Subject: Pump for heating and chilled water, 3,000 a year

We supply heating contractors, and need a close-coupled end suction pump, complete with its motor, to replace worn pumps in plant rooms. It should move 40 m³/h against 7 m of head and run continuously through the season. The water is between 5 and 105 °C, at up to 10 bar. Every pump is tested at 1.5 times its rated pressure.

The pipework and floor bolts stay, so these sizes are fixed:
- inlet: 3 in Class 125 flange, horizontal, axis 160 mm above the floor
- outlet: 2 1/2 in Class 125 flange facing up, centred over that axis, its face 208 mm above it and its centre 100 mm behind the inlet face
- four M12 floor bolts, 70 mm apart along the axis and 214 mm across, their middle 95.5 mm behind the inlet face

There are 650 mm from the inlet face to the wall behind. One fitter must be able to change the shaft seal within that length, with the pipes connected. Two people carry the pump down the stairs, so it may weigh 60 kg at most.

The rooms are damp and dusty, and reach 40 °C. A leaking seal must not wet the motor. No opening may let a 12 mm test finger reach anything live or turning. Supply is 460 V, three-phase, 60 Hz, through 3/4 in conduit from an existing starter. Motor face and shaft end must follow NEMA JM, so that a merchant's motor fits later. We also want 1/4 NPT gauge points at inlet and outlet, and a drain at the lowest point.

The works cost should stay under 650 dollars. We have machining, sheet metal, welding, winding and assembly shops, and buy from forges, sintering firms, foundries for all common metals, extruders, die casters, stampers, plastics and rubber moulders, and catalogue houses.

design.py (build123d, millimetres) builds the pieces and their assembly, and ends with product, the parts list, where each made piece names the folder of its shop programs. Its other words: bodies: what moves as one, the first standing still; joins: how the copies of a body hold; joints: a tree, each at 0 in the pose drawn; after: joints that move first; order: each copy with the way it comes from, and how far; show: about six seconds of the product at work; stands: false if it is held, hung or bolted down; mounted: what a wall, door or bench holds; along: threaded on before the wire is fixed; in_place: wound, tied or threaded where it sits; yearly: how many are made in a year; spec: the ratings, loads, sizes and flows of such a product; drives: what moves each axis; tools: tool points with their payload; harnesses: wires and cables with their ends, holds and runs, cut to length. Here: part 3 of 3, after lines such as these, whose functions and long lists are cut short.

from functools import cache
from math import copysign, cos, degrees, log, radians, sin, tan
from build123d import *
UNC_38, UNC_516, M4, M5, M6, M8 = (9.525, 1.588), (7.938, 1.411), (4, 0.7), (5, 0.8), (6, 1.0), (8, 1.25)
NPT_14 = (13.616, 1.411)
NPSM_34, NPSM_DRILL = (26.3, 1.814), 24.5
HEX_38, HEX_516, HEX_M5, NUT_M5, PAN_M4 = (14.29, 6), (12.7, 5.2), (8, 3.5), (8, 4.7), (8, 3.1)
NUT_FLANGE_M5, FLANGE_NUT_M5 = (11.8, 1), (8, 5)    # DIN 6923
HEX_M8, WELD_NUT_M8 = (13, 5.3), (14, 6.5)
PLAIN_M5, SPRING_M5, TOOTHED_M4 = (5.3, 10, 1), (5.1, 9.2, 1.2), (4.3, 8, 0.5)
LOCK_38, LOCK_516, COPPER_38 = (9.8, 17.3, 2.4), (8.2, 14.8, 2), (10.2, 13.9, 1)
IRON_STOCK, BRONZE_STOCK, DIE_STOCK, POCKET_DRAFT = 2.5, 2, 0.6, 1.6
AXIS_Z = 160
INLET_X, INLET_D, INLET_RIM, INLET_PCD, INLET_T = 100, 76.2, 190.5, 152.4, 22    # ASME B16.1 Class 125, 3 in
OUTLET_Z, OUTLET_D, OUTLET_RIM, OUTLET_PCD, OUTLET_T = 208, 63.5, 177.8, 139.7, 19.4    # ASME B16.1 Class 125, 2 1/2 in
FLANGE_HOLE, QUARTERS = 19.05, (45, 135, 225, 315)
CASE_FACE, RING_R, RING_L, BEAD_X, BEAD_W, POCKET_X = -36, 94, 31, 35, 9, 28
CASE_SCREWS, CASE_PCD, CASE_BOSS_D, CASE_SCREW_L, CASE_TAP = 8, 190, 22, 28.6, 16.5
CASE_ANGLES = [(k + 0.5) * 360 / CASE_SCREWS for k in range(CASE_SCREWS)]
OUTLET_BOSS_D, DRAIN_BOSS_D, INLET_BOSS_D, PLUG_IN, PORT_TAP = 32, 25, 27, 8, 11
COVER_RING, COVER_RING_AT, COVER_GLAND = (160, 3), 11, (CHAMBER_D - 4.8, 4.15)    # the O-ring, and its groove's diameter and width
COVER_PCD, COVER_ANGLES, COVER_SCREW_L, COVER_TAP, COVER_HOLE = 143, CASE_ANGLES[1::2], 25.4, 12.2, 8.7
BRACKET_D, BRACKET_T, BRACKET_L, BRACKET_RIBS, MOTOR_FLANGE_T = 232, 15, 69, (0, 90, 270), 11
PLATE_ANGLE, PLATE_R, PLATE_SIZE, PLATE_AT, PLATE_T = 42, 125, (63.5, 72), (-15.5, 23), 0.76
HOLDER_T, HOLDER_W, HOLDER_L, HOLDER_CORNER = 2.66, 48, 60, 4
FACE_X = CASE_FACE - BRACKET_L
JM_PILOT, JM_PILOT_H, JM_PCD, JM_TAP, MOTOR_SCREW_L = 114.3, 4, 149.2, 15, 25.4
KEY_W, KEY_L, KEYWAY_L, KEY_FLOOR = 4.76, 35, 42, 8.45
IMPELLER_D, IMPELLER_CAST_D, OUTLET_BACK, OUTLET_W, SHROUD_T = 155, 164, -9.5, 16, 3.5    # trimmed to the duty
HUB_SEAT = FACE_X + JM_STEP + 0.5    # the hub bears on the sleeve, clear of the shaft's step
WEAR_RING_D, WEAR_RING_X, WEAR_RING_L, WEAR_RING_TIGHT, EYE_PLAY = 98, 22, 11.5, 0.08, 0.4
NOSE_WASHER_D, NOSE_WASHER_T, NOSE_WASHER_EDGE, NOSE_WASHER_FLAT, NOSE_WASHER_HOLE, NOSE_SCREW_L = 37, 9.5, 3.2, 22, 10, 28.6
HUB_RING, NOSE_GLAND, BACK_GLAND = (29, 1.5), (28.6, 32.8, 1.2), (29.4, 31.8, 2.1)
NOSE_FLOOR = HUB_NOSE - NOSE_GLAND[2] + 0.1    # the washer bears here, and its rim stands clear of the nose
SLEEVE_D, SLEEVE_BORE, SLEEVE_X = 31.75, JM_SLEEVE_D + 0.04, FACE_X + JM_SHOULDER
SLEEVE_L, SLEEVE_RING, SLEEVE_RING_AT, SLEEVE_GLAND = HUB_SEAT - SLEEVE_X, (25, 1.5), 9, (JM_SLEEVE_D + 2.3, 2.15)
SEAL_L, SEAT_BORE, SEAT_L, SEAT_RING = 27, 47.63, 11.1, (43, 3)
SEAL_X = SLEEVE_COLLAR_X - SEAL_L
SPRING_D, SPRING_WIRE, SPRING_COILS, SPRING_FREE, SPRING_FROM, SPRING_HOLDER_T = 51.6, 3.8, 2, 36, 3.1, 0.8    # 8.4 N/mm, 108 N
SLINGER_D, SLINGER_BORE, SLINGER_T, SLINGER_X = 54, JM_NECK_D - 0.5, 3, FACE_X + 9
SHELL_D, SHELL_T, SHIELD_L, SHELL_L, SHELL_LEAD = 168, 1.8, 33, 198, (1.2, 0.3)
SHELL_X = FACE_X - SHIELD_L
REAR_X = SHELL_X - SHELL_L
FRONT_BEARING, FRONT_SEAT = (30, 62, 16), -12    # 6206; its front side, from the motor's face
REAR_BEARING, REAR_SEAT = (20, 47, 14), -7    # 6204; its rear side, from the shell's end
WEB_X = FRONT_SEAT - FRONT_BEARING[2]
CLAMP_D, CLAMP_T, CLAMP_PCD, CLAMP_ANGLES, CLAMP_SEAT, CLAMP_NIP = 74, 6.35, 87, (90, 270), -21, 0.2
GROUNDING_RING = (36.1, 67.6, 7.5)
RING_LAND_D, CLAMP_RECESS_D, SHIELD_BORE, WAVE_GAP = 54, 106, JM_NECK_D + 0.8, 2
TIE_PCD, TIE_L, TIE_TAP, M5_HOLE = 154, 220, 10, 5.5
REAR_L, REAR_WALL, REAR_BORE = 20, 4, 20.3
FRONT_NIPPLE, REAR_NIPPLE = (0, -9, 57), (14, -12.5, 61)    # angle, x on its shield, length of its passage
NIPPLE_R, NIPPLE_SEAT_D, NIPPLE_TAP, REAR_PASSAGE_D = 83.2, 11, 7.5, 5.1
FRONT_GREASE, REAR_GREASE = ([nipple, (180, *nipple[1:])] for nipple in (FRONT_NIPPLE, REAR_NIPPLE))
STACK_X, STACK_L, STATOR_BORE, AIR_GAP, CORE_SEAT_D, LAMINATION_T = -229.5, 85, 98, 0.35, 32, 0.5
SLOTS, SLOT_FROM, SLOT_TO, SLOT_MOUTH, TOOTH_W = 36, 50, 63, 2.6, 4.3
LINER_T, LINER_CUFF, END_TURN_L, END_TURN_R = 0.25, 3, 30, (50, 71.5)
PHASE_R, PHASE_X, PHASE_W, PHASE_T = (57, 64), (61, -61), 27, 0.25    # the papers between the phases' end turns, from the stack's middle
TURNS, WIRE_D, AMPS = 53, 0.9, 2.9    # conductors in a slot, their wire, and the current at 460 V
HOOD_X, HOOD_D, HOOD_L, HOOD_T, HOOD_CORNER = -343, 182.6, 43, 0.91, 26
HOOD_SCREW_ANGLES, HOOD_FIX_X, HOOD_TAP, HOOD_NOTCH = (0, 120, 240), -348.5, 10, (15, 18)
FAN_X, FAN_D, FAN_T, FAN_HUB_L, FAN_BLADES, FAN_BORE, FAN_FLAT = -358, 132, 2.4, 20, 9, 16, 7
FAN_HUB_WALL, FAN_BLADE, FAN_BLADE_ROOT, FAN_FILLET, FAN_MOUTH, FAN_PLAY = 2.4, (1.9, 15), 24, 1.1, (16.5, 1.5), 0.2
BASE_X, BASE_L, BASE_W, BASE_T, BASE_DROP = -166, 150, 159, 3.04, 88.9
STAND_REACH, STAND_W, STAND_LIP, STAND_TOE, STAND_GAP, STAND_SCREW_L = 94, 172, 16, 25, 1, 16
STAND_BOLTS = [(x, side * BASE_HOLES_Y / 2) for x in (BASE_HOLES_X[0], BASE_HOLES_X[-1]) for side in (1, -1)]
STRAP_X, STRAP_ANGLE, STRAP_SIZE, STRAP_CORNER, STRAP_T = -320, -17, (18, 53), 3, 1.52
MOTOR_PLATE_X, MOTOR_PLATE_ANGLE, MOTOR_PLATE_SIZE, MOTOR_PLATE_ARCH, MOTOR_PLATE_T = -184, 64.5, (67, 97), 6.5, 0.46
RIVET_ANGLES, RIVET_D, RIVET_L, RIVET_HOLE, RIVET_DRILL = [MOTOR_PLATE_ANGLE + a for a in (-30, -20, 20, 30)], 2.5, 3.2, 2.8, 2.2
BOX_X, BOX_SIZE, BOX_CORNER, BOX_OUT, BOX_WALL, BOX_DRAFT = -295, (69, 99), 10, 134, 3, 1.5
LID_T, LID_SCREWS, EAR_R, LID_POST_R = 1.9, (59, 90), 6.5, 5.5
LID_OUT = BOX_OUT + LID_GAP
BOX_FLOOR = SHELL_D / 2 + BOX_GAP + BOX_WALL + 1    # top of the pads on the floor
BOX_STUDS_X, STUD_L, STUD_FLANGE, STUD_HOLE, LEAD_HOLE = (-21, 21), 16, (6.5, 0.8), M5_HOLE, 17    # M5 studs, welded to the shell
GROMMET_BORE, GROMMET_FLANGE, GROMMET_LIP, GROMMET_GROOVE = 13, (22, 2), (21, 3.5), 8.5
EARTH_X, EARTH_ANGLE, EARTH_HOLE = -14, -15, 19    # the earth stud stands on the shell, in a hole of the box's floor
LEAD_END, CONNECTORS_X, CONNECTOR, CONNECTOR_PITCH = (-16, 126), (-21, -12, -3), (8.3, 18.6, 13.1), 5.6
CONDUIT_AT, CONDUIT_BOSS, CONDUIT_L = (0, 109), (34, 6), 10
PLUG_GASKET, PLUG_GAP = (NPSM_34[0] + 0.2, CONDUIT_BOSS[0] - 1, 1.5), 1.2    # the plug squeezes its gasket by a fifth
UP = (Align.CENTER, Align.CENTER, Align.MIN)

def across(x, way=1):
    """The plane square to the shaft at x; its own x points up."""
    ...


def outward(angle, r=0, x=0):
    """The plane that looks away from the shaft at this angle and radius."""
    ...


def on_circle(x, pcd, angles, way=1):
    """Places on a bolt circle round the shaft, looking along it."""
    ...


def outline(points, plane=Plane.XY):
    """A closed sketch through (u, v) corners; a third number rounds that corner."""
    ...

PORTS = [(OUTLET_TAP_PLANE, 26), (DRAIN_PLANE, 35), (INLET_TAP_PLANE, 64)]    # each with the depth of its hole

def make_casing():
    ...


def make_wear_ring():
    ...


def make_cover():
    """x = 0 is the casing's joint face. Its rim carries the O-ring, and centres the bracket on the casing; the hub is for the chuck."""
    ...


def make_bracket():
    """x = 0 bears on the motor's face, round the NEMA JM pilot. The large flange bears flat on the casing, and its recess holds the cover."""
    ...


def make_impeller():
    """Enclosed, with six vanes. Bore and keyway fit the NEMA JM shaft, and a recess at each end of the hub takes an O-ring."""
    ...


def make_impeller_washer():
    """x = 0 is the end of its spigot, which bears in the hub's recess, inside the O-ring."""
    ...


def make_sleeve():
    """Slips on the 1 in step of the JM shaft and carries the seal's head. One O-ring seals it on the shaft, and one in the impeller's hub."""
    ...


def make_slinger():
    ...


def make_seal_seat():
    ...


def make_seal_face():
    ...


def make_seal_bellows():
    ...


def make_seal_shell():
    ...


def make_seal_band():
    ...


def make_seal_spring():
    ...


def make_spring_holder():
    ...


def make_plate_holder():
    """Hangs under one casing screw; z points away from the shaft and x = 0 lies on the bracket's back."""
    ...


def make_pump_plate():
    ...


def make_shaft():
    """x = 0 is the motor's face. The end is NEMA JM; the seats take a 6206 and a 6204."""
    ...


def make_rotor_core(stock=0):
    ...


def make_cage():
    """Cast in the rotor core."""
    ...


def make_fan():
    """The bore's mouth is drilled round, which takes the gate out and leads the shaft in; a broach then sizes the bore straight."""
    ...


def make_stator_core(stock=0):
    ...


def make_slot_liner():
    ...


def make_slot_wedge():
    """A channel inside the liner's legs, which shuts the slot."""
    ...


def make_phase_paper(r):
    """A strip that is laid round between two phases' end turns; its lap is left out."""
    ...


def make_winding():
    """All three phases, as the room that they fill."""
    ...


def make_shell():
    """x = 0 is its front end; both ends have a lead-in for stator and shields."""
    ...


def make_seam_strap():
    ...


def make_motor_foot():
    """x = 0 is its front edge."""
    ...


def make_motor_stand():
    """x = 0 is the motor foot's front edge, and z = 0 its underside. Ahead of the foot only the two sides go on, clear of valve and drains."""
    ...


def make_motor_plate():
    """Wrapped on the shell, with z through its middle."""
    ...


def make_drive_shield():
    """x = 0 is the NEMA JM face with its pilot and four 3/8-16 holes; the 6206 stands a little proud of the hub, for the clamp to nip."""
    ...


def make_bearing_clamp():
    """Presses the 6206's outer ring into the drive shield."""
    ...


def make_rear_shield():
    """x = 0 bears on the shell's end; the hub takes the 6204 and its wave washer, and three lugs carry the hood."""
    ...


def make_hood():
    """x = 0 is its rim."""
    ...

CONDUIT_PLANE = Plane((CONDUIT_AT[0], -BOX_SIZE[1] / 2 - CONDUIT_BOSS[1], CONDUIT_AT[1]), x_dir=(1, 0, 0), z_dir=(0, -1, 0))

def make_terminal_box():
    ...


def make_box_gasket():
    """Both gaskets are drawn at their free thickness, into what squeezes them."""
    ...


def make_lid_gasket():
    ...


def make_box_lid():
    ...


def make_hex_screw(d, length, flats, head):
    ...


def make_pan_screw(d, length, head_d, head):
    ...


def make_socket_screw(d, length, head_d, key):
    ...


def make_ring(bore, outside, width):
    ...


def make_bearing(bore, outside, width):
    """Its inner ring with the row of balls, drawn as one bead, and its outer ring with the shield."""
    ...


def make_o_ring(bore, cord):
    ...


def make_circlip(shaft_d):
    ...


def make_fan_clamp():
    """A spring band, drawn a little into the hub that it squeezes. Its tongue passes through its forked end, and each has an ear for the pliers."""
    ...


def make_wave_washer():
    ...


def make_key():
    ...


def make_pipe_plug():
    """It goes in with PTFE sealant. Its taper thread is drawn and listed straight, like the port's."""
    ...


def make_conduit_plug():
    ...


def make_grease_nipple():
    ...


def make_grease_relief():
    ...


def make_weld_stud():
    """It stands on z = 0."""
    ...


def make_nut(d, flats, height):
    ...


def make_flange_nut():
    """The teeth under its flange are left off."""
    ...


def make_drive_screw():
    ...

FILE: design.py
def make_grommet():
    """z = 0 lies on the box's floor. Its coned lip folds through both holes and springs out behind the shell's wall."""
    (flange, flange_t), (lip, lip_l), bore, neck = GROMMET_FLANGE, GROMMET_LIP, GROMMET_BORE / 2, LEAD_HOLE / 2 + 0.15
    catch, tip = -GROMMET_GROOVE, -GROMMET_GROOVE - lip_l
    with BuildPart() as grommet:
        revolve(outline([(bore, flange_t, 1), (flange / 2, flange_t, 0.8), (flange / 2, 0), (neck, 0), (neck, catch), (lip / 2, catch), (lip / 2, catch - 1),
                         (neck - 0.6, tip), (bore, tip, 0.8)], Plane.XZ), Axis.Z)
    return grommet.part


def make_line_connector():
    """Two wires enter side by side at y = 0, each under its own lever."""
    thickness, length, _ = CONNECTOR
    with BuildPart() as connector:
        Box(*CONNECTOR, align=(Align.CENTER, Align.MAX, Align.CENTER))
        fillet(connector.edges().filter_by(Axis.Y), 1)
        with Locations(Plane.XZ), GridLocations(0, CONNECTOR_PITCH, 1, 2):
            Cylinder(2, 11, align=UP, mode=Mode.SUBTRACT)
        with Locations((thickness / 2, 0, 0)):
            Box(3, 1.6 * length, 1, mode=Mode.SUBTRACT)
    return connector.part


# ================================================================ assembly

def at(x):
    return Pos(x, 0, AXIS_Z)


def along(x, way=1):
    """On the shaft's axis at x, with the part's z along it."""
    return at(0) * across(x, way).location


def round_shaft(x, pcd, angles, way=1):
    return [at(0) * place for place in on_circle(x, pcd, angles, way)]


def facing(angle, r=0, x=0):
    return at(0) * outward(angle, r, x).location


def in_box(x=0, y=0, out=0):
    return facing(90, 0, BOX_X) * Pos(x, y, out)


def on_earth_stud(*below):
    """On the earth stud's axis, above the parts whose sizes are given."""
    return facing(90 + EARTH_ANGLE, SHELL_D / 2 + sum(sizes[-1] for sizes in below), BOX_X + EARTH_X)


def point(place):
    return [round(v, 3) for v in place.position]


BRACKET_BACK = CASE_FACE - BRACKET_T
SLOT_PLACES = [facing(k * 360 / SLOTS, 0, STACK_X) for k in range(SLOTS)]

if __name__ == "__main__":
    casing_screw = make_hex_screw(UNC_38[0], CASE_SCREW_L, *HEX_38)
    motor_screw = make_hex_screw(UNC_38[0], MOTOR_SCREW_L, *HEX_38)
    cover_screw = make_hex_screw(UNC_516[0], COVER_SCREW_L, *HEX_516)
    lock_washer, cover_washer = make_ring(*LOCK_38), make_ring(*LOCK_516)
    pipe_plug, nipple, drive_screw = make_pipe_plug(), make_grease_nipple(), make_drive_screw()
    liner, wedge = make_slot_liner(), make_slot_wedge()
    through_bolt = make_hex_screw(M5[0], TIE_L, *HEX_M5)
    clamp_screw = make_socket_screw(M5[0], 16, 8.5, 4)
    hood_screw = make_hex_screw(M5[0], 8, *HEX_M5)
    stand_screw, stand_nut = make_hex_screw(M8[0], STAND_SCREW_L, *HEX_M8), make_nut(M8[0], *WELD_NUT_M8)
    lid_screw = make_pan_screw(M4[0], 8, *PAN_M4)
    spring_washer, toothed_washer, hub_ring = make_ring(*SPRING_M5), make_ring(*TOOTHED_M4), make_o_ring(*HUB_RING)
    stud, nut, box_nut, relief = make_weld_stud(), make_nut(M5[0], *NUT_M5), make_flange_nut(), make_grease_relief()
    connector = make_line_connector()
    (front_inner, front_outer), (rear_inner, rear_outer) = make_bearing(*FRONT_BEARING), make_bearing(*REAR_BEARING)
    inner_paper, outer_paper = (make_phase_paper(r) for r in PHASE_R)

    assembly = Compound(children=[
        at(0) * make_casing(),  # Casing-1
        at(WEAR_RING_X) * make_wear_ring(),  # Wear ring-1
        *[at(0) * plane.location * pipe_plug for plane, _ in PORTS],  # Pipe plug
        at(CASE_FACE) * make_cover(),  # Cover-1
        along(CASE_FACE + COVER_RING_AT) * make_o_ring(*COVER_RING),  # Casing O-ring-1
        at(FACE_X) * make_bracket(),  # Bracket-1
        round_shaft(BRACKET_BACK - HOLDER_T, CASE_PCD, CASE_ANGLES, -1)[0] * casing_screw,  # Casing screw-1
        *[place * casing_screw for place in round_shaft(BRACKET_BACK, CASE_PCD, CASE_ANGLES[1:], -1)],  # Casing screw
        *[place * lock_washer for place in round_shaft(FACE_X + MOTOR_FLANGE_T, JM_PCD, QUARTERS)],  # Lock washer
        *[place * motor_screw for place in round_shaft(FACE_X + MOTOR_FLANGE_T + LOCK_38[2], JM_PCD, QUARTERS)],  # Motor screw
        *[place * cover_washer for place in round_shaft(BRACKET_BACK - IRON_STOCK, COVER_PCD, COVER_ANGLES, -1)],  # Cover washer
        *[place * cover_screw for place in round_shaft(BRACKET_BACK - IRON_STOCK - LOCK_516[2], COVER_PCD, COVER_ANGLES, -1)],  # Cover screw
        facing(PLATE_ANGLE, 0, BRACKET_BACK) * make_plate_holder(),  # Plate holder-1
        facing(PLATE_ANGLE, PLATE_R) * Pos(*PLATE_AT) * make_pump_plate(),  # Pump plate-1

        at(0) * make_impeller(),  # Impeller-1
        at(HUB_SEAT) * Pos(0.1, 0, KEY_FLOOR) * make_key(),  # Key-1
        along(NOSE_FLOOR + NOSE_GLAND[2] / 2) * hub_ring,  # Hub O-ring-1
        along(HUB_SEAT - BACK_GLAND[2] / 2) * hub_ring,  # Hub O-ring-2
        at(NOSE_FLOOR) * make_impeller_washer(),  # Impeller washer-1
        along(NOSE_FLOOR + NOSE_WASHER_T) * make_ring(*COPPER_38),  # Sealing washer-1
        along(NOSE_FLOOR + NOSE_WASHER_T + COPPER_38[2]) * make_hex_screw(UNC_38[0], NOSE_SCREW_L, *HEX_38),  # Impeller screw-1
        at(SLEEVE_X) * make_sleeve(),  # Sleeve-1
        along(SLEEVE_X + SLEEVE_RING_AT) * make_o_ring(*SLEEVE_RING),  # Sleeve O-ring-1
        at(SLINGER_X) * make_slinger(),  # Slinger-1
        at(SEAL_X) * make_seal_seat(),  # Seal seat-1
        along(SEAL_X - SEAT_L / 2) * make_o_ring(*SEAT_RING),  # Seat O-ring-1
        at(SEAL_X) * make_seal_face(),  # Seal face-1
        at(SEAL_X) * make_seal_bellows(),  # Seal bellows-1
        at(SEAL_X) * make_seal_shell(),  # Seal shell-1
        at(SEAL_X) * make_seal_band(),  # Seal band-1
        along(SEAL_X + SPRING_FROM) * make_seal_spring(),  # Seal spring-1
        at(SEAL_X) * make_spring_holder(),  # Spring holder-1

        at(FACE_X) * make_shaft(),  # Shaft-1
        at(STACK_X) * make_rotor_core(),  # Rotor core-1
        at(STACK_X) * make_cage(),  # Rotor cage-1
        along(FACE_X + WEB_X) * front_inner,  # Front bearing inner-1
        along(FACE_X + WEB_X) * front_outer,  # Front bearing outer-1
        along(FACE_X + FRONT_SEAT) * make_circlip(FRONT_BEARING[0]),  # Bearing clip-1
        along(REAR_X + REAR_SEAT) * rear_inner,  # Rear bearing inner-1
        along(REAR_X + REAR_SEAT) * rear_outer,  # Rear bearing outer-1
        along(REAR_X + REAR_SEAT - WAVE_GAP) * make_wave_washer(),  # Wave washer-1
        at(FAN_X) * make_fan(),  # Fan-1
        along(FAN_X - FAN_HUB_L) * make_fan_clamp(),  # Fan clamp-1
        along(FAN_X - FAN_HUB_L - FAN_PLAY, -1) * make_circlip(FAN_BORE),  # Fan clip-1

        at(FACE_X) * make_drive_shield(),  # Drive shield-1
        at(FACE_X + WEB_X) * make_bearing_clamp(),  # Bearing clamp-1
        *[place * spring_washer for place in round_shaft(FACE_X + CLAMP_SEAT, CLAMP_PCD, CLAMP_ANGLES)],  # Spring washer
        *[place * clamp_screw for place in round_shaft(FACE_X + CLAMP_SEAT + SPRING_M5[2], CLAMP_PCD, CLAMP_ANGLES)],  # Clamp screw
        along(FACE_X + WEB_X - CLAMP_T, -1) * make_ring(*GROUNDING_RING),  # Grounding ring-1
        at(SHELL_X) * make_shell(),  # Shell-1
        facing(STRAP_ANGLE, 0, STRAP_X) * make_seam_strap(),  # Seam strap-1
        at(BASE_X) * make_motor_foot(),  # Motor foot-1
        at(BASE_X) * Pos(0, 0, -BASE_DROP) * make_motor_stand(),  # Motor stand-1
        *[at(BASE_X) * Pos(x, y, -BASE_DROP - BASE_T) * Rot(180, 0, 0) * stand_nut for x, y in STAND_BOLTS],  # Stand nut
        *[at(BASE_X) * Pos(x, y, BASE_T - BASE_DROP) * stand_screw for x, y in STAND_BOLTS],  # Stand screw
        at(STACK_X) * make_stator_core(),  # Stator core-1
        *[place * liner for place in SLOT_PLACES],  # Slot liner
        *[place * wedge for place in SLOT_PLACES],  # Slot wedge
        at(STACK_X) * make_winding(),  # Winding-1
        *[at(STACK_X + x) * inner_paper for x in PHASE_X],  # Inner phase paper
        *[at(STACK_X + x) * outer_paper for x in PHASE_X],  # Outer phase paper
        at(REAR_X) * make_rear_shield(),  # Rear shield-1
        *[place * through_bolt for place in round_shaft(REAR_X - REAR_L, TIE_PCD, QUARTERS, -1)],  # Through bolt
        at(HOOD_X) * make_hood(),  # Hood-1
        *[facing(a, HOOD_D / 2, HOOD_FIX_X) * hood_screw for a in HOOD_SCREW_ANGLES],  # Hood screw
        facing(FRONT_NIPPLE[0], NIPPLE_R, FACE_X + FRONT_NIPPLE[1]) * nipple,  # Grease nipple-1
        facing(REAR_NIPPLE[0], NIPPLE_R, REAR_X + REAR_NIPPLE[1]) * nipple,  # Grease nipple-2
        facing(FRONT_GREASE[1][0], NIPPLE_R, FACE_X + FRONT_NIPPLE[1]) * relief,  # Grease relief-1
        facing(REAR_GREASE[1][0], NIPPLE_R, REAR_X + REAR_NIPPLE[1]) * relief,  # Grease relief-2
        facing(MOTOR_PLATE_ANGLE, 0, MOTOR_PLATE_X) * make_motor_plate(),  # Motor plate-1
        *[facing(a, SHELL_D / 2 + MOTOR_PLATE_T, MOTOR_PLATE_X) * drive_screw for a in RIVET_ANGLES],  # Drive screw

        in_box() * make_box_gasket(),  # Box gasket-1
        in_box() * make_terminal_box(),  # Terminal box-1
        *[in_box(x, 0, SHELL_D / 2) * stud for x in BOX_STUDS_X],  # Box stud
        *[in_box(x, 0, BOX_FLOOR) * box_nut for x in BOX_STUDS_X],  # Box nut
        in_box(out=BOX_FLOOR) * make_grommet(),  # Grommet-1
        *[in_box(x, *LEAD_END) * connector for x in CONNECTORS_X],  # Line connector
        on_earth_stud() * stud,  # Earth stud-1
        on_earth_stud(STUD_FLANGE) * nut,  # Earth nut-1
        on_earth_stud(STUD_FLANGE, NUT_M5) * make_ring(*PLAIN_M5),  # Earth washer-1
        on_earth_stud(STUD_FLANGE, NUT_M5, PLAIN_M5) * spring_washer,  # Spring washer-3
        on_earth_stud(STUD_FLANGE, NUT_M5, PLAIN_M5, SPRING_M5) * nut,  # Earth nut-2
        in_box() * CONDUIT_PLANE.location * make_ring(*PLUG_GASKET),  # Plug gasket-1
        in_box() * CONDUIT_PLANE.offset(PLUG_GAP).location * make_conduit_plug(),  # Conduit plug-1
        in_box(out=BOX_OUT) * make_lid_gasket(),  # Lid gasket-1
        in_box(out=LID_OUT) * make_box_lid(),  # Box lid-1
        *[in_box(out=LID_OUT + LID_T) * place * toothed_washer for place in GridLocations(*LID_SCREWS, 2, 2)],  # Toothed washer
        *[in_box(out=LID_OUT + LID_T + TOOTHED_M4[2]) * place * lid_screw for place in GridLocations(*LID_SCREWS, 2, 2)],  # Lid screw
    ])


# ================================================================ product

GREEN, GREEN_RUBBER = "#318376 paint", "#318376 rubber"    # screws, plugs and the gaskets' edges take their colour when the finished pump is sprayed
FORE, AFT, SIDE, TOP, BELOW = [1, 0, 0], [-1, 0, 0], [0, -1, 0], [0, 0, 1], [0, 0, -1]


def made(name, material, finish=None, **more):
    return {name: {"folder": name.lower().replace(" ", "_"), "material": material, "finish": finish or material, **more}}


def bought(name, what, **more):
    return {name: {"bought": what, **more}}


def male(thread, length, plain=0):
    return [{"male": True, "d": thread[0], "pitch": thread[1], "from": [0, 0, -plain], "to": [0, 0, -length]}]


def female(thread, plane, depth):
    return {"male": False, "d": thread[0], "pitch": thread[1], "from": point(plane.location), "to": point(plane.offset(-depth).location)}


def copies(name, count):
    return [f"{name}-{k}" for k in range(1, count + 1)]


def put(what, way=None, travel=None):
    step = {"put": what if isinstance(what, list) else [what]}
    return {**step, "from": way, "travel": travel} if way else step


def way_out(angle, length=1):
    return [round(v * length, 4) for v in outward(angle).z_dir]


ROTOR = ["Shaft-1", "Rotor core-1", "Rotor cage-1", "Front bearing inner-1", "Rear bearing inner-1", "Bearing clip-1", "Fan-1", "Fan clamp-1",
         "Fan clip-1", "Slinger-1", "Sleeve-1", "Sleeve O-ring-1", "Seal face-1", "Seal bellows-1", "Seal shell-1", "Seal band-1", "Seal spring-1",
         "Spring holder-1", "Key-1", "Impeller-1", "Hub O-ring-1", "Hub O-ring-2", "Impeller washer-1", "Sealing washer-1", "Impeller screw-1"]

LINERS, WEDGES = copies("Slot liner", SLOTS), copies("Slot wedge", SLOTS)
FRONT_PAPERS, REAR_PAPERS = ([f"Inner phase paper-{k}", f"Outer phase paper-{k}"] for k in (1, 2))
STUD = {"material": "cold-heading steel C10C", "finish": "copper",
        "threads": [{"male": True, "d": M5[0], "pitch": M5[1], "from": [0, 0, STUD_FLANGE[1]], "to": [0, 0, STUD_L]}]}

# The nine leads leave the rear end turns under the grommet, three by three
LEAD_ROOT = in_box(out=END_TURN_R[1])
LEAD_PINS = {f"T{k}": point(LEAD_ROOT * place) for k, place in enumerate(GridLocations(2.6, 2.6, 3, 3), 1)}
LEAD_COLOURS = dict(zip(LEAD_PINS, ("blue", "white", "orange", "yellow", "black", "grey", "pink", "red", "brown")))
# For 460 V, T1 to T3 take the lines, and three insulated crimp splices put each phase's halves in series.
# Each net's leads, and the x at which they lie; they draw out 100 past the box's rim
LINE_NETS = {f"L{k}": ([f"T{k}"], x) for k, x in enumerate(CONNECTORS_X, 1)}
SPLICED_NETS = {"U": (["T4", "T7"], 6), "V": (["T5", "T8"], 13), "W": (["T6", "T9"], 20)}
LEAD_NETS = LINE_NETS | SPLICED_NETS
LEAD_L, LEAD_FORK, LEAD_FOLD = 140, BOX_FLOOR + 4, [(20, 104), (39, 115), (20, 126), (-5, 126)]    # (y, out)

product = {
    "name": "Close-coupled end suction pump",
    "yearly": 3000,
    "pieces": {
        **made("Casing", "cast iron 65-45-12", GREEN, threads=[female(NPT_14, plane, PORT_TAP) for plane, _ in PORTS]),    # ductile
        **made("Wear ring", "bronze CuSn12", "bronze"),
        **made("Cover", "cast iron", GREEN),
        **made("Bracket", "cast iron", GREEN),
        **made("Plate holder", "steel DC01", GREEN),
        **made("Pump plate", "aluminium 5052-H32", "black paint"),
        **made("Impeller", "bronze CuSn12", "bronze"),
        **made("Impeller washer", "stainless steel 316"),
        **made("Sleeve", "bronze CuSn12", "bronze"),
        **made("Slinger", "rubber NBR", "black rubber"),
        **made("Seal spring", "stainless steel 304"),
        **made("Shaft", "steel C45", "blackened steel"),
        **made("Rotor core", "electrical steel M400-50A", "#8a3a2a paint"),
        **made("Rotor cage", "aluminium A380"),
        **made("Fan", "PP-GF30", "black plastic"),
        **made("Drive shield", "cast iron", GREEN),
        **made("Bearing clamp", "mild steel S235", "zinc steel"),
        **made("Shell", "steel DC01", GREEN),
        **made("Seam strap", "steel DC01", GREEN),
        **made("Motor foot", "steel DC01", GREEN),
        **made("Motor stand", "steel DC01", GREEN),
        **made("Stator core", "electrical steel M400-50A"),
        **made("Slot liner", "polyester film", "white plastic"),
        **made("Slot wedge", "aramid paper", "#d8c9a0 plastic"),
        **made("Inner phase paper", "aramid paper", "#d8c9a0 plastic"),
        **made("Outer phase paper", "aramid paper", "#d8c9a0 plastic"),
        **made("Winding", "copper winding", "copper"),
        **made("Rear shield", "aluminium A380", GREEN),
        **made("Hood", "steel DC01", GREEN),
        **made("Motor plate", "aluminium 5052-H32", "black paint"),
        **made("Terminal box", "aluminium A380", GREEN, threads=[female(NPSM_34, CONDUIT_PLANE, CONDUIT_L)]),
        **made("Box gasket", "foam", GREEN_RUBBER),    # both of closed-cell neoprene
        **made("Lid gasket", "foam", GREEN_RUBBER),
        **made("Box lid", "steel DC01", GREEN),
        **bought("Pipe plug", "square head pipe plug 1/4 NPT", material="mild steel S235", finish=GREEN, threads=male(NPT_14, PLUG_IN)),
        **bought("Casing screw", "hex cap screw 3/8-16 x 1 1/8 grade 5", material="bolt steel 23MnB4", finish=GREEN, threads=male(UNC_38, CASE_SCREW_L)),
        **bought("Motor screw", "hex cap screw 3/8-16 x 1 grade 5", material="bolt steel 23MnB4", finish=GREEN, threads=male(UNC_38, MOTOR_SCREW_L)),
        **bought("Lock washer", "lock washer 3/8", material="spring steel", finish=GREEN),
        **bought("Cover screw", "hex cap screw 5/16-18 x 1 grade 5", material="bolt steel 23MnB4", finish=GREEN, threads=male(UNC_516, COVER_SCREW_L)),
        **bought("Cover washer", "lock washer 5/16", material="spring steel", finish=GREEN),
        **bought("Impeller screw", "hex cap screw 3/8-16 x 1 1/8 stainless 316 with locking patch", material="stainless steel 316", finish="stainless steel",
                 threads=male(UNC_38, NOSE_SCREW_L)),
        **bought("Sealing washer", "copper sealing washer DIN 7603 A 10 x 14 x 1", material="copper", finish="copper"),
        **bought("Key", f"square key 3/16, {KEY_L} mm long", material="steel C45", finish="steel"),
        **bought("Casing O-ring", "ORING {}x{}".format(*COVER_RING), material="rubber EPDM"),
        **bought("Hub O-ring", "ORING {}x{}".format(*HUB_RING), material="rubber EPDM"),
        **bought("Sleeve O-ring", "ORING {}x{}".format(*SLEEVE_RING), material="rubber EPDM"),
        **bought("Seat O-ring", "ORING {}x{}".format(*SEAT_RING), material="rubber EPDM"),
        **bought("Seal seat", "mechanical seal 1 1/4 in, lapped ceramic seat", material="ceramic Al2O3", finish="white plastic"),
        **bought("Seal face", "mechanical seal 1 1/4 in, lapped carbon face", material="graphite", finish="black plastic"),
        **bought("Seal bellows", "mechanical seal 1 1/4 in, EPDM bellows", material="rubber EPDM", finish="black rubber"),
        **bought("Seal shell", "mechanical seal 1 1/4 in, stainless shell", material="stainless steel 304", finish="stainless steel"),
        **bought("Seal band", "mechanical seal 1 1/4 in, stainless drive band", material="stainless steel 304", finish="stainless steel"),
        **bought("Spring holder", "mechanical seal 1 1/4 in, stainless spring holder", material="stainless steel 304", finish="stainless steel"),
        # Each bearing has one shield, toward the rotor; its open side faces the grease
        **{f"{end} bearing {ring}": {"bought": f"ball bearing {number}-Z", "material": "bearing steel 100Cr6", "finish": "steel"}
           for end, number in (("Front", 6206), ("Rear", 6204)) for ring in ("inner", "outer")},
        **bought("Bearing clip", "circlip DIN 471 30 x 1.5", material="spring steel", finish="blackened steel", flexible=True),
        **bought("Fan clamp", "spring band clamp DIN 3021 A 20 x 12", material="spring steel", finish="zinc steel"),
        **bought("Fan clip", "circlip DIN 471 16 x 1", material="spring steel", finish="blackened steel", flexible=True),
        **bought("Wave washer", "bearing preload wave washer for 47 mm", material="spring steel", finish="blackened steel", flexible=True),
        **bought("Grounding ring", "shaft grounding ring with carbon fibres, 36 mm", material="aluminium 6061-T6", finish="aluminium"),
        **bought("Clamp screw", "ISO4762 M5x16"),
        **bought("Spring washer", "spring lock washer DIN 127 B 5", material="spring steel", finish="zinc steel"),
        **bought("Toothed washer", "toothed lock washer DIN 6797 A 4.3", material="spring steel", finish=GREEN),
        **bought("Through bolt", f"hex head through bolt M5 x {TIE_L}", material="bolt steel 23MnB4", finish="zinc steel", threads=male(M5, TIE_L, TIE_L - 25)),
        **bought("Hood screw", "ISO4017 M5x8", finish=GREEN),
        **bought("Stand screw", f"ISO4017 M8x{STAND_SCREW_L}", finish=GREEN),
        **bought("Stand nut", "hex weld nut M8, without pilot", material="mild steel S235", finish=GREEN,
                 threads=[female(M8, Plane.XY.offset(WELD_NUT_M8[1]), WELD_NUT_M8[1])]),
        **bought("Grease nipple", "grease nipple M6 x 1", material="mild steel S235", finish=GREEN, threads=male(M6, 5.5)),
        **bought("Grease relief", "grease relief valve M6 x 1, opens at 0.1 bar", material="mild steel S235", finish="zinc steel", threads=male(M6, 5.5)),
        **bought("Drive screw", "round head drive screw No. 2 x 1/8", material="stainless steel 304", finish="stainless steel",
                 threads=male((RIVET_D, -1.2), RIVET_L)),
        **bought("Box stud", f"weld stud ISO 13918 PT M5 x {STUD_L}", **STUD),
        **bought("Box nut", "serrated flange nut DIN 6923 M5", material="bolt steel 23MnB4", finish="zinc steel",
                 threads=[female(M5, Plane.XY.offset(FLANGE_NUT_M5[1]), FLANGE_NUT_M5[1])]),
        **bought("Grommet", f"push-in rubber grommet for a {LEAD_HOLE} mm hole, groove {GROMMET_GROOVE} wide", material="rubber CR", finish="black rubber"),
        **bought("Line connector", "lever wire connector 2 ways 600 V 20 A", material="PC V0", finish="grey plastic", grams=2),
        **bought("Earth stud", f"weld stud ISO 13918 PT M5 x {STUD_L}", **STUD),
        **bought("Earth washer", "ISO7089 M5"),
        **bought("Earth nut", "ISO4032 M5"),
        **bought("Conduit plug", "flanged closing plug 3/4-14 NPSM", material="PA6", finish="black plastic", threads=male(NPSM_34, CONDUIT_L)),
        **bought("Plug gasket", "sealing washer for 3/4 in conduit fittings", material="rubber CR", finish="black rubber"),
        **bought("Lid screw", "ISO7045 M4x8", finish=GREEN),
    },
    "bodies": {"frame": ["Casing-1"], "rotor": ROTOR},
    "joins": [
        ["Wear ring-1", "Casing-1", "press"], ["Pump plate-1", "Plate holder-1", "glue"],
        ["Seat O-ring-1", "Seal seat-1", "press"], ["Seat O-ring-1", "Cover-1", "press"],    # the squeezed ring holds the seat by friction
        ["Seal bellows-1", "Sleeve-1", "press"], ["Seal band-1", "Seal bellows-1", "press"],
        ["Seal shell-1", "Seal bellows-1", "crimp"], ["Seal shell-1", "Seal face-1", "crimp"],
        ["Slinger-1", "Shaft-1", "press"], ["Rotor core-1", "Shaft-1", "press"],
        ["Rotor cage-1", "Rotor core-1", "overmould"],    # cast with the core as its insert
        ["Front bearing inner-1", "Shaft-1", "press"], ["Rear bearing inner-1", "Shaft-1", "press"],
        ["Bearing clip-1", "Shaft-1", "snap"], ["Fan clip-1", "Shaft-1", "snap"], ["Fan-1", "Shaft-1", "press"], ["Fan clamp-1", "Fan-1", "clamp"],
        ["Grounding ring-1", "Bearing clamp-1", "glue"],    # conductive epoxy
        ["Motor foot-1", "Shell-1", "weld"], ["Seam strap-1", "Shell-1", "weld"],    # MIG stitches
        *[[copy, "Shell-1", "weld"] for copy in ("Box stud-1", "Box stud-2", "Earth stud-1")],
        *[[copy, "Motor stand-1", "weld"] for copy in copies("Stand nut", len(STAND_BOLTS))],
        ["Stator core-1", "Shell-1", "press"], ["Grommet-1", "Terminal box-1", "press"], ["Grommet-1", "Shell-1", "snap"],
        # baked varnish
        *[[liner, other, "glue"] for liner, wedge in zip(LINERS, WEDGES) for other in ("Stator core-1", "Winding-1", wedge)],
        *[[copy, "Winding-1", "glue"] for copy in FRONT_PAPERS + REAR_PAPERS],
        *[[copy, "Shell-1", "press"] for copy in copies("Drive screw", len(RIVET_ANGLES))],
    ],
    "joints": [{"name": "shaft", "type": "hinge", "on": "frame", "moves": "rotor", "at": [FACE_X + WEB_X, 0, AXIS_Z], "axis": FORE}],
    "drives": [{"joint": "shaft", "by": ["Winding-1", "Rotor cage-1"], "rated": 8.1, "peak": 24, "speed": 1750 * 6, "brake": False}],
    "tools": [{"on": "Impeller-1", "at": [OUTLET_BACK + OUTLET_W / 2, 0, AXIS_Z], "payload_kg": 0.3}],    # the water between the vanes
    # Supply: 460 V, three phases, 60 Hz, 2.9 A, from a starter that stands apart with its switch, fuses and overload relay.
    # It comes through the 3/4 in conduit entry; the fitter puts its lines into the connectors on T1 to T3, and puts its earth lug between the earth stud's nuts.
    "harnesses": [{
        "name": "Motor leads", "after": "Line connector-3",
        "ends": {"coils": {"on": "Winding-1", "by": "lead", "at": point(LEAD_ROOT), "out": SIDE, "pins": LEAD_PINS},
                 **{net: {"on": f"Line connector-{k}", "by": "spring", "at": point(in_box(x, *LEAD_END) * Pos(0, 0, CONNECTOR_PITCH / 2)), "out": TOP}
                    for k, (net, (_, x)) in enumerate(LINE_NETS.items(), 1)},
                 **{net: {"by": "splice", "at": point(in_box(x, *LEAD_END) * Pos(0, -9)), "along": TOP, "fitted_in_place": True}
                    for net, (_, x) in SPLICED_NETS.items()}},
        "holds": {"fork": {"at": point(in_box(out=LEAD_FORK)), "along": SIDE}},
        "runs": [["coils", LEAD_FORK - END_TURN_R[1], "fork"],
                 *[["fork", LEAD_L, *[point(in_box(x, *place)) for place in LEAD_FOLD], net] for net, (_, x) in LEAD_NETS.items()]],
        "wires": [[net, f"coils.{lead}", f"{net}.1", f"AWG18 {LEAD_COLOURS[lead]} silicone 600 V", AMPS]
                  for net, (leads, _) in LEAD_NETS.items() for lead in leads],
    }],
    # Casing, motor and stand screws are tightened to 20 N m, the impeller's to 15, the cover's to 12, and the bearing clamp's, which only nip the ring, to 1.5.
    # Through bolts and hood screws go in with thread locker.
    # The box's serrated nuts (3 N m) and the lid's toothed washers cut the paint, and so bond the box to its studs and the lid to the box.
    "order": [
        # the shell is sized on the expander, faced and honed when all this is welded on
        put("Shell-1"), put("Motor foot-1", BELOW, 30), put("Seam strap-1", TOP, 20),
        put(copies("Box stud", 2), SIDE, 10), put("Earth stud-1", way_out(90 + EARTH_ANGLE), 10),
        # the inserter draws wedges and coils in together
        {"group": "stator", "steps": [put("Stator core-1"), put(LINERS, FORE, 100), put(WEDGES, FORE, 100), {"put": ["Winding-1"], "in_place": "wound"},
                                      put(FRONT_PAPERS, FORE, 30), put(REAR_PAPERS, AFT, 30)]},
        put("@stator", FORE, 180),
        # the leads are fed through the grommet from the shell's open end
        put("Box gasket-1", SIDE, 20), put("Terminal box-1", SIDE, 30), put(copies("Box nut", 2), SIDE, 50),
        *[put(copy, way_out(90 + EARTH_ANGLE), 60) for copy in ("Earth nut-1", "Earth washer-1", "Spring washer-3", "Earth nut-2")],
        put("Grommet-1", SIDE, 60), put(copies("Line connector", 3), SIDE, 20),
        {"group": "rotor", "steps": [
            put("Rotor core-1"), put("Rotor cage-1", FORE, 110),
            put("Shaft-1", FORE, 230),    # on the shaft's centres the rotor is then ground, balanced and painted
            {"group": "clamp", "steps": [put("Bearing clamp-1"), put("Grounding ring-1", AFT, 10)]}, put("@clamp", FORE, 160),
            put(["Front bearing inner-1", "Front bearing outer-1"], FORE, 150), put("Bearing clip-1", FORE, 130),
            put(["Rear bearing inner-1", "Rear bearing outer-1"], AFT, 60),
            put("Drive shield-1", FORE, 160), put(copies("Spring washer", 2), FORE, 30), put(copies("Clamp screw", 2), FORE, 45)]},
        put("@rotor", FORE, 250),
        put("Wave washer-1", AFT, 45), put("Rear shield-1", AFT, 60), put(copies("Through bolt", 4), AFT, 230),
        put("Fan-1", AFT, 30), put("Fan clamp-1", AFT, 20), put("Fan clip-1", AFT, 10),
        put("Grease nipple-1", way_out(FRONT_NIPPLE[0]), 15), put("Grease nipple-2", way_out(REAR_NIPPLE[0]), 15), put(copies("Grease relief", 2), BELOW, 15),
        put("Hood-1", AFT, 50), *[put(f"Hood screw-{k}", way_out(a), 15) for k, a in enumerate(HOOD_SCREW_ANGLES, 1)],
        put("Plug gasket-1", BELOW, 10), put("Conduit plug-1", BELOW, 15),
        put("Lid gasket-1", SIDE, 10), put("Box lid-1", SIDE, 10), put(copies("Toothed washer", 4), SIDE, 5), put(copies("Lid screw", 4), SIDE, 15),
        put("Slinger-1", FORE, 100), put("Bracket-1", FORE, 115),
        *[{"put": [f"Lock washer-{k}"], "path": [[5, 0, 0], way_out(a, 50)]} for k, a in enumerate(QUARTERS, 1)],
        *[{"put": [f"Motor screw-{k}"], "path": [[MOTOR_SCREW_L + 1, 0, 0], way_out(a, 50)]} for k, a in enumerate(QUARTERS, 1)],
        {"group": "cover", "steps": [put("Cover-1"), {"group": "seat", "steps": [put("Seal seat-1"), put("Seat O-ring-1", AFT, 10)]}, put("@seat", FORE, 60)]},
        put("@cover", FORE, 90),
        *[{"put": [f"Cover washer-{k}"], "path": [[-5, 0, 0], way_out(a, 60)]} for k, a in enumerate(COVER_ANGLES, 1)],
        *[{"put": [f"Cover screw-{k}"], "path": [[-COVER_SCREW_L - 1, 0, 0], way_out(a, 60)]} for k, a in enumerate(COVER_ANGLES, 1)],
        # The seal is built on the sleeve at the bench. Its free spring holds the sleeve 13 short of home, where the impeller's screw already catches.
        {"group": "sleeve", "steps": [
            put("Sleeve-1"), put("Sleeve O-ring-1", AFT, 15), put("Spring holder-1", AFT, 55), put("Seal spring-1", AFT, 55),
            {"group": "seal head", "steps": [put("Seal shell-1"), put("Seal bellows-1", AFT, 25), put("Seal face-1", AFT, 10), put("Seal band-1", FORE, 10)]},
            put("@seal head", AFT, 50)]},
        put("@sleeve", FORE, 95),
        put("Hub O-ring-2", FORE, 40), put("Key-1", FORE, 40), put("Impeller-1", FORE, 40), put("Hub O-ring-1", FORE, 35),
        put("Impeller washer-1", FORE, 35), put("Sealing washer-1", FORE, 30), put("Impeller screw-1", FORE, 55),
        put("Casing O-ring-1", FORE, 70),
        {"group": "casing", "steps": [put("Casing-1"), put("Wear ring-1", AFT, 100)]}, put("@casing", FORE, 100),
        {"put": ["Plate holder-1"], "from": way_out(PLATE_ANGLE), "travel": 50},
        *[{"put": [f"Casing screw-{k}"], "path": [[-CASE_SCREW_L - 1, 0, 0], way_out(a, 50)]} for k, a in enumerate(CASE_ANGLES, 1)],
        *[put(f"Pipe plug-{k}", [round(v) for v in plane.z_dir], 15) for k, (plane, _) in enumerate(PORTS, 1)],
        {"group": "stand", "steps": [put("Motor stand-1"), put(copies("Stand nut", len(STAND_BOLTS)), BELOW, 15)]}, put("@stand", BELOW, 80),
        *[{"put": [f"Stand screw-{k}"], "path": [[0, 0, STAND_SCREW_L + 1], [0, copysign(50, y), 0]]} for k, (_, y) in enumerate(STAND_BOLTS, 1)],
        put("Pump plate-1", way_out(PLATE_ANGLE), 10), put("Motor plate-1", way_out(MOTOR_PLATE_ANGLE), 20),
        *[put(f"Drive screw-{k}", way_out(a), 10) for k, a in enumerate(RIVET_ANGLES, 1)],
    ],
    "show": [{"move": {"shaft": 360}, "seconds": 2}, {"move": {"shaft": 2880}, "seconds": 4, "steady": True}],
    "stands": False, "mounted": ["Casing-1"],    # it must be bolted down by the casing's feet; the motor's stand is clear of the floor until it is shimmed
    "spec": {
        "size": [486, 291, 368],
        "grams": 57000,    # an estimate, dry, with the motor's stand
        "volts": 460, "watts": 1490,    # the motor's rating at its shaft; it then draws about 1800 W
        "mates": [["Casing-1", "class 150 flange 3", [INLET_X, 0, AXIS_Z], FORE], ["Casing-1", f"PCD {OUTLET_PCD}"],
                  ["Casing-1", "1/4 NPT"], ["Terminal box-1", "3/4 NPT"]],
        # Duty at 1750 rpm and 43.8 m3/h (193 gpm): the vanes' tips run at 14.2 m/s and, with slip, give the water 7.35 m/s of whirl, or 10.6 m.
        # The throat of 2010 mm2 suits 38 m3/h best; at the duty it runs at 6.0 m/s, and a hydraulic efficiency of 0.72 leaves 7.7 m of head
        # for the 7.3 (24 ft) that are rated. The shaft then gives 1.37 kW, and 1.46 at the most.
        # The bore is the ball that passes between the vanes, and 12 bar the casing's rating, in ductile iron of ASTM A536 grade 65-45-12 (448 MPa).
        # At 12 bar its walls carry about 50 MPa, the top rib 71 and the tongue's nose 86; each casing is tested with water at 18 bar.
        "flows": [{"of": "water", "bar": 12, "in": [INLET_X - 5, 0, AXIS_Z], "out": [0, 0, AXIS_Z + OUTLET_Z - 5], "bore": 10}],
        "loads": [{"in": "Casing-1", "bar": 12}, {"joint": "shaft", "newton_metres": 8.1}],
    },
}
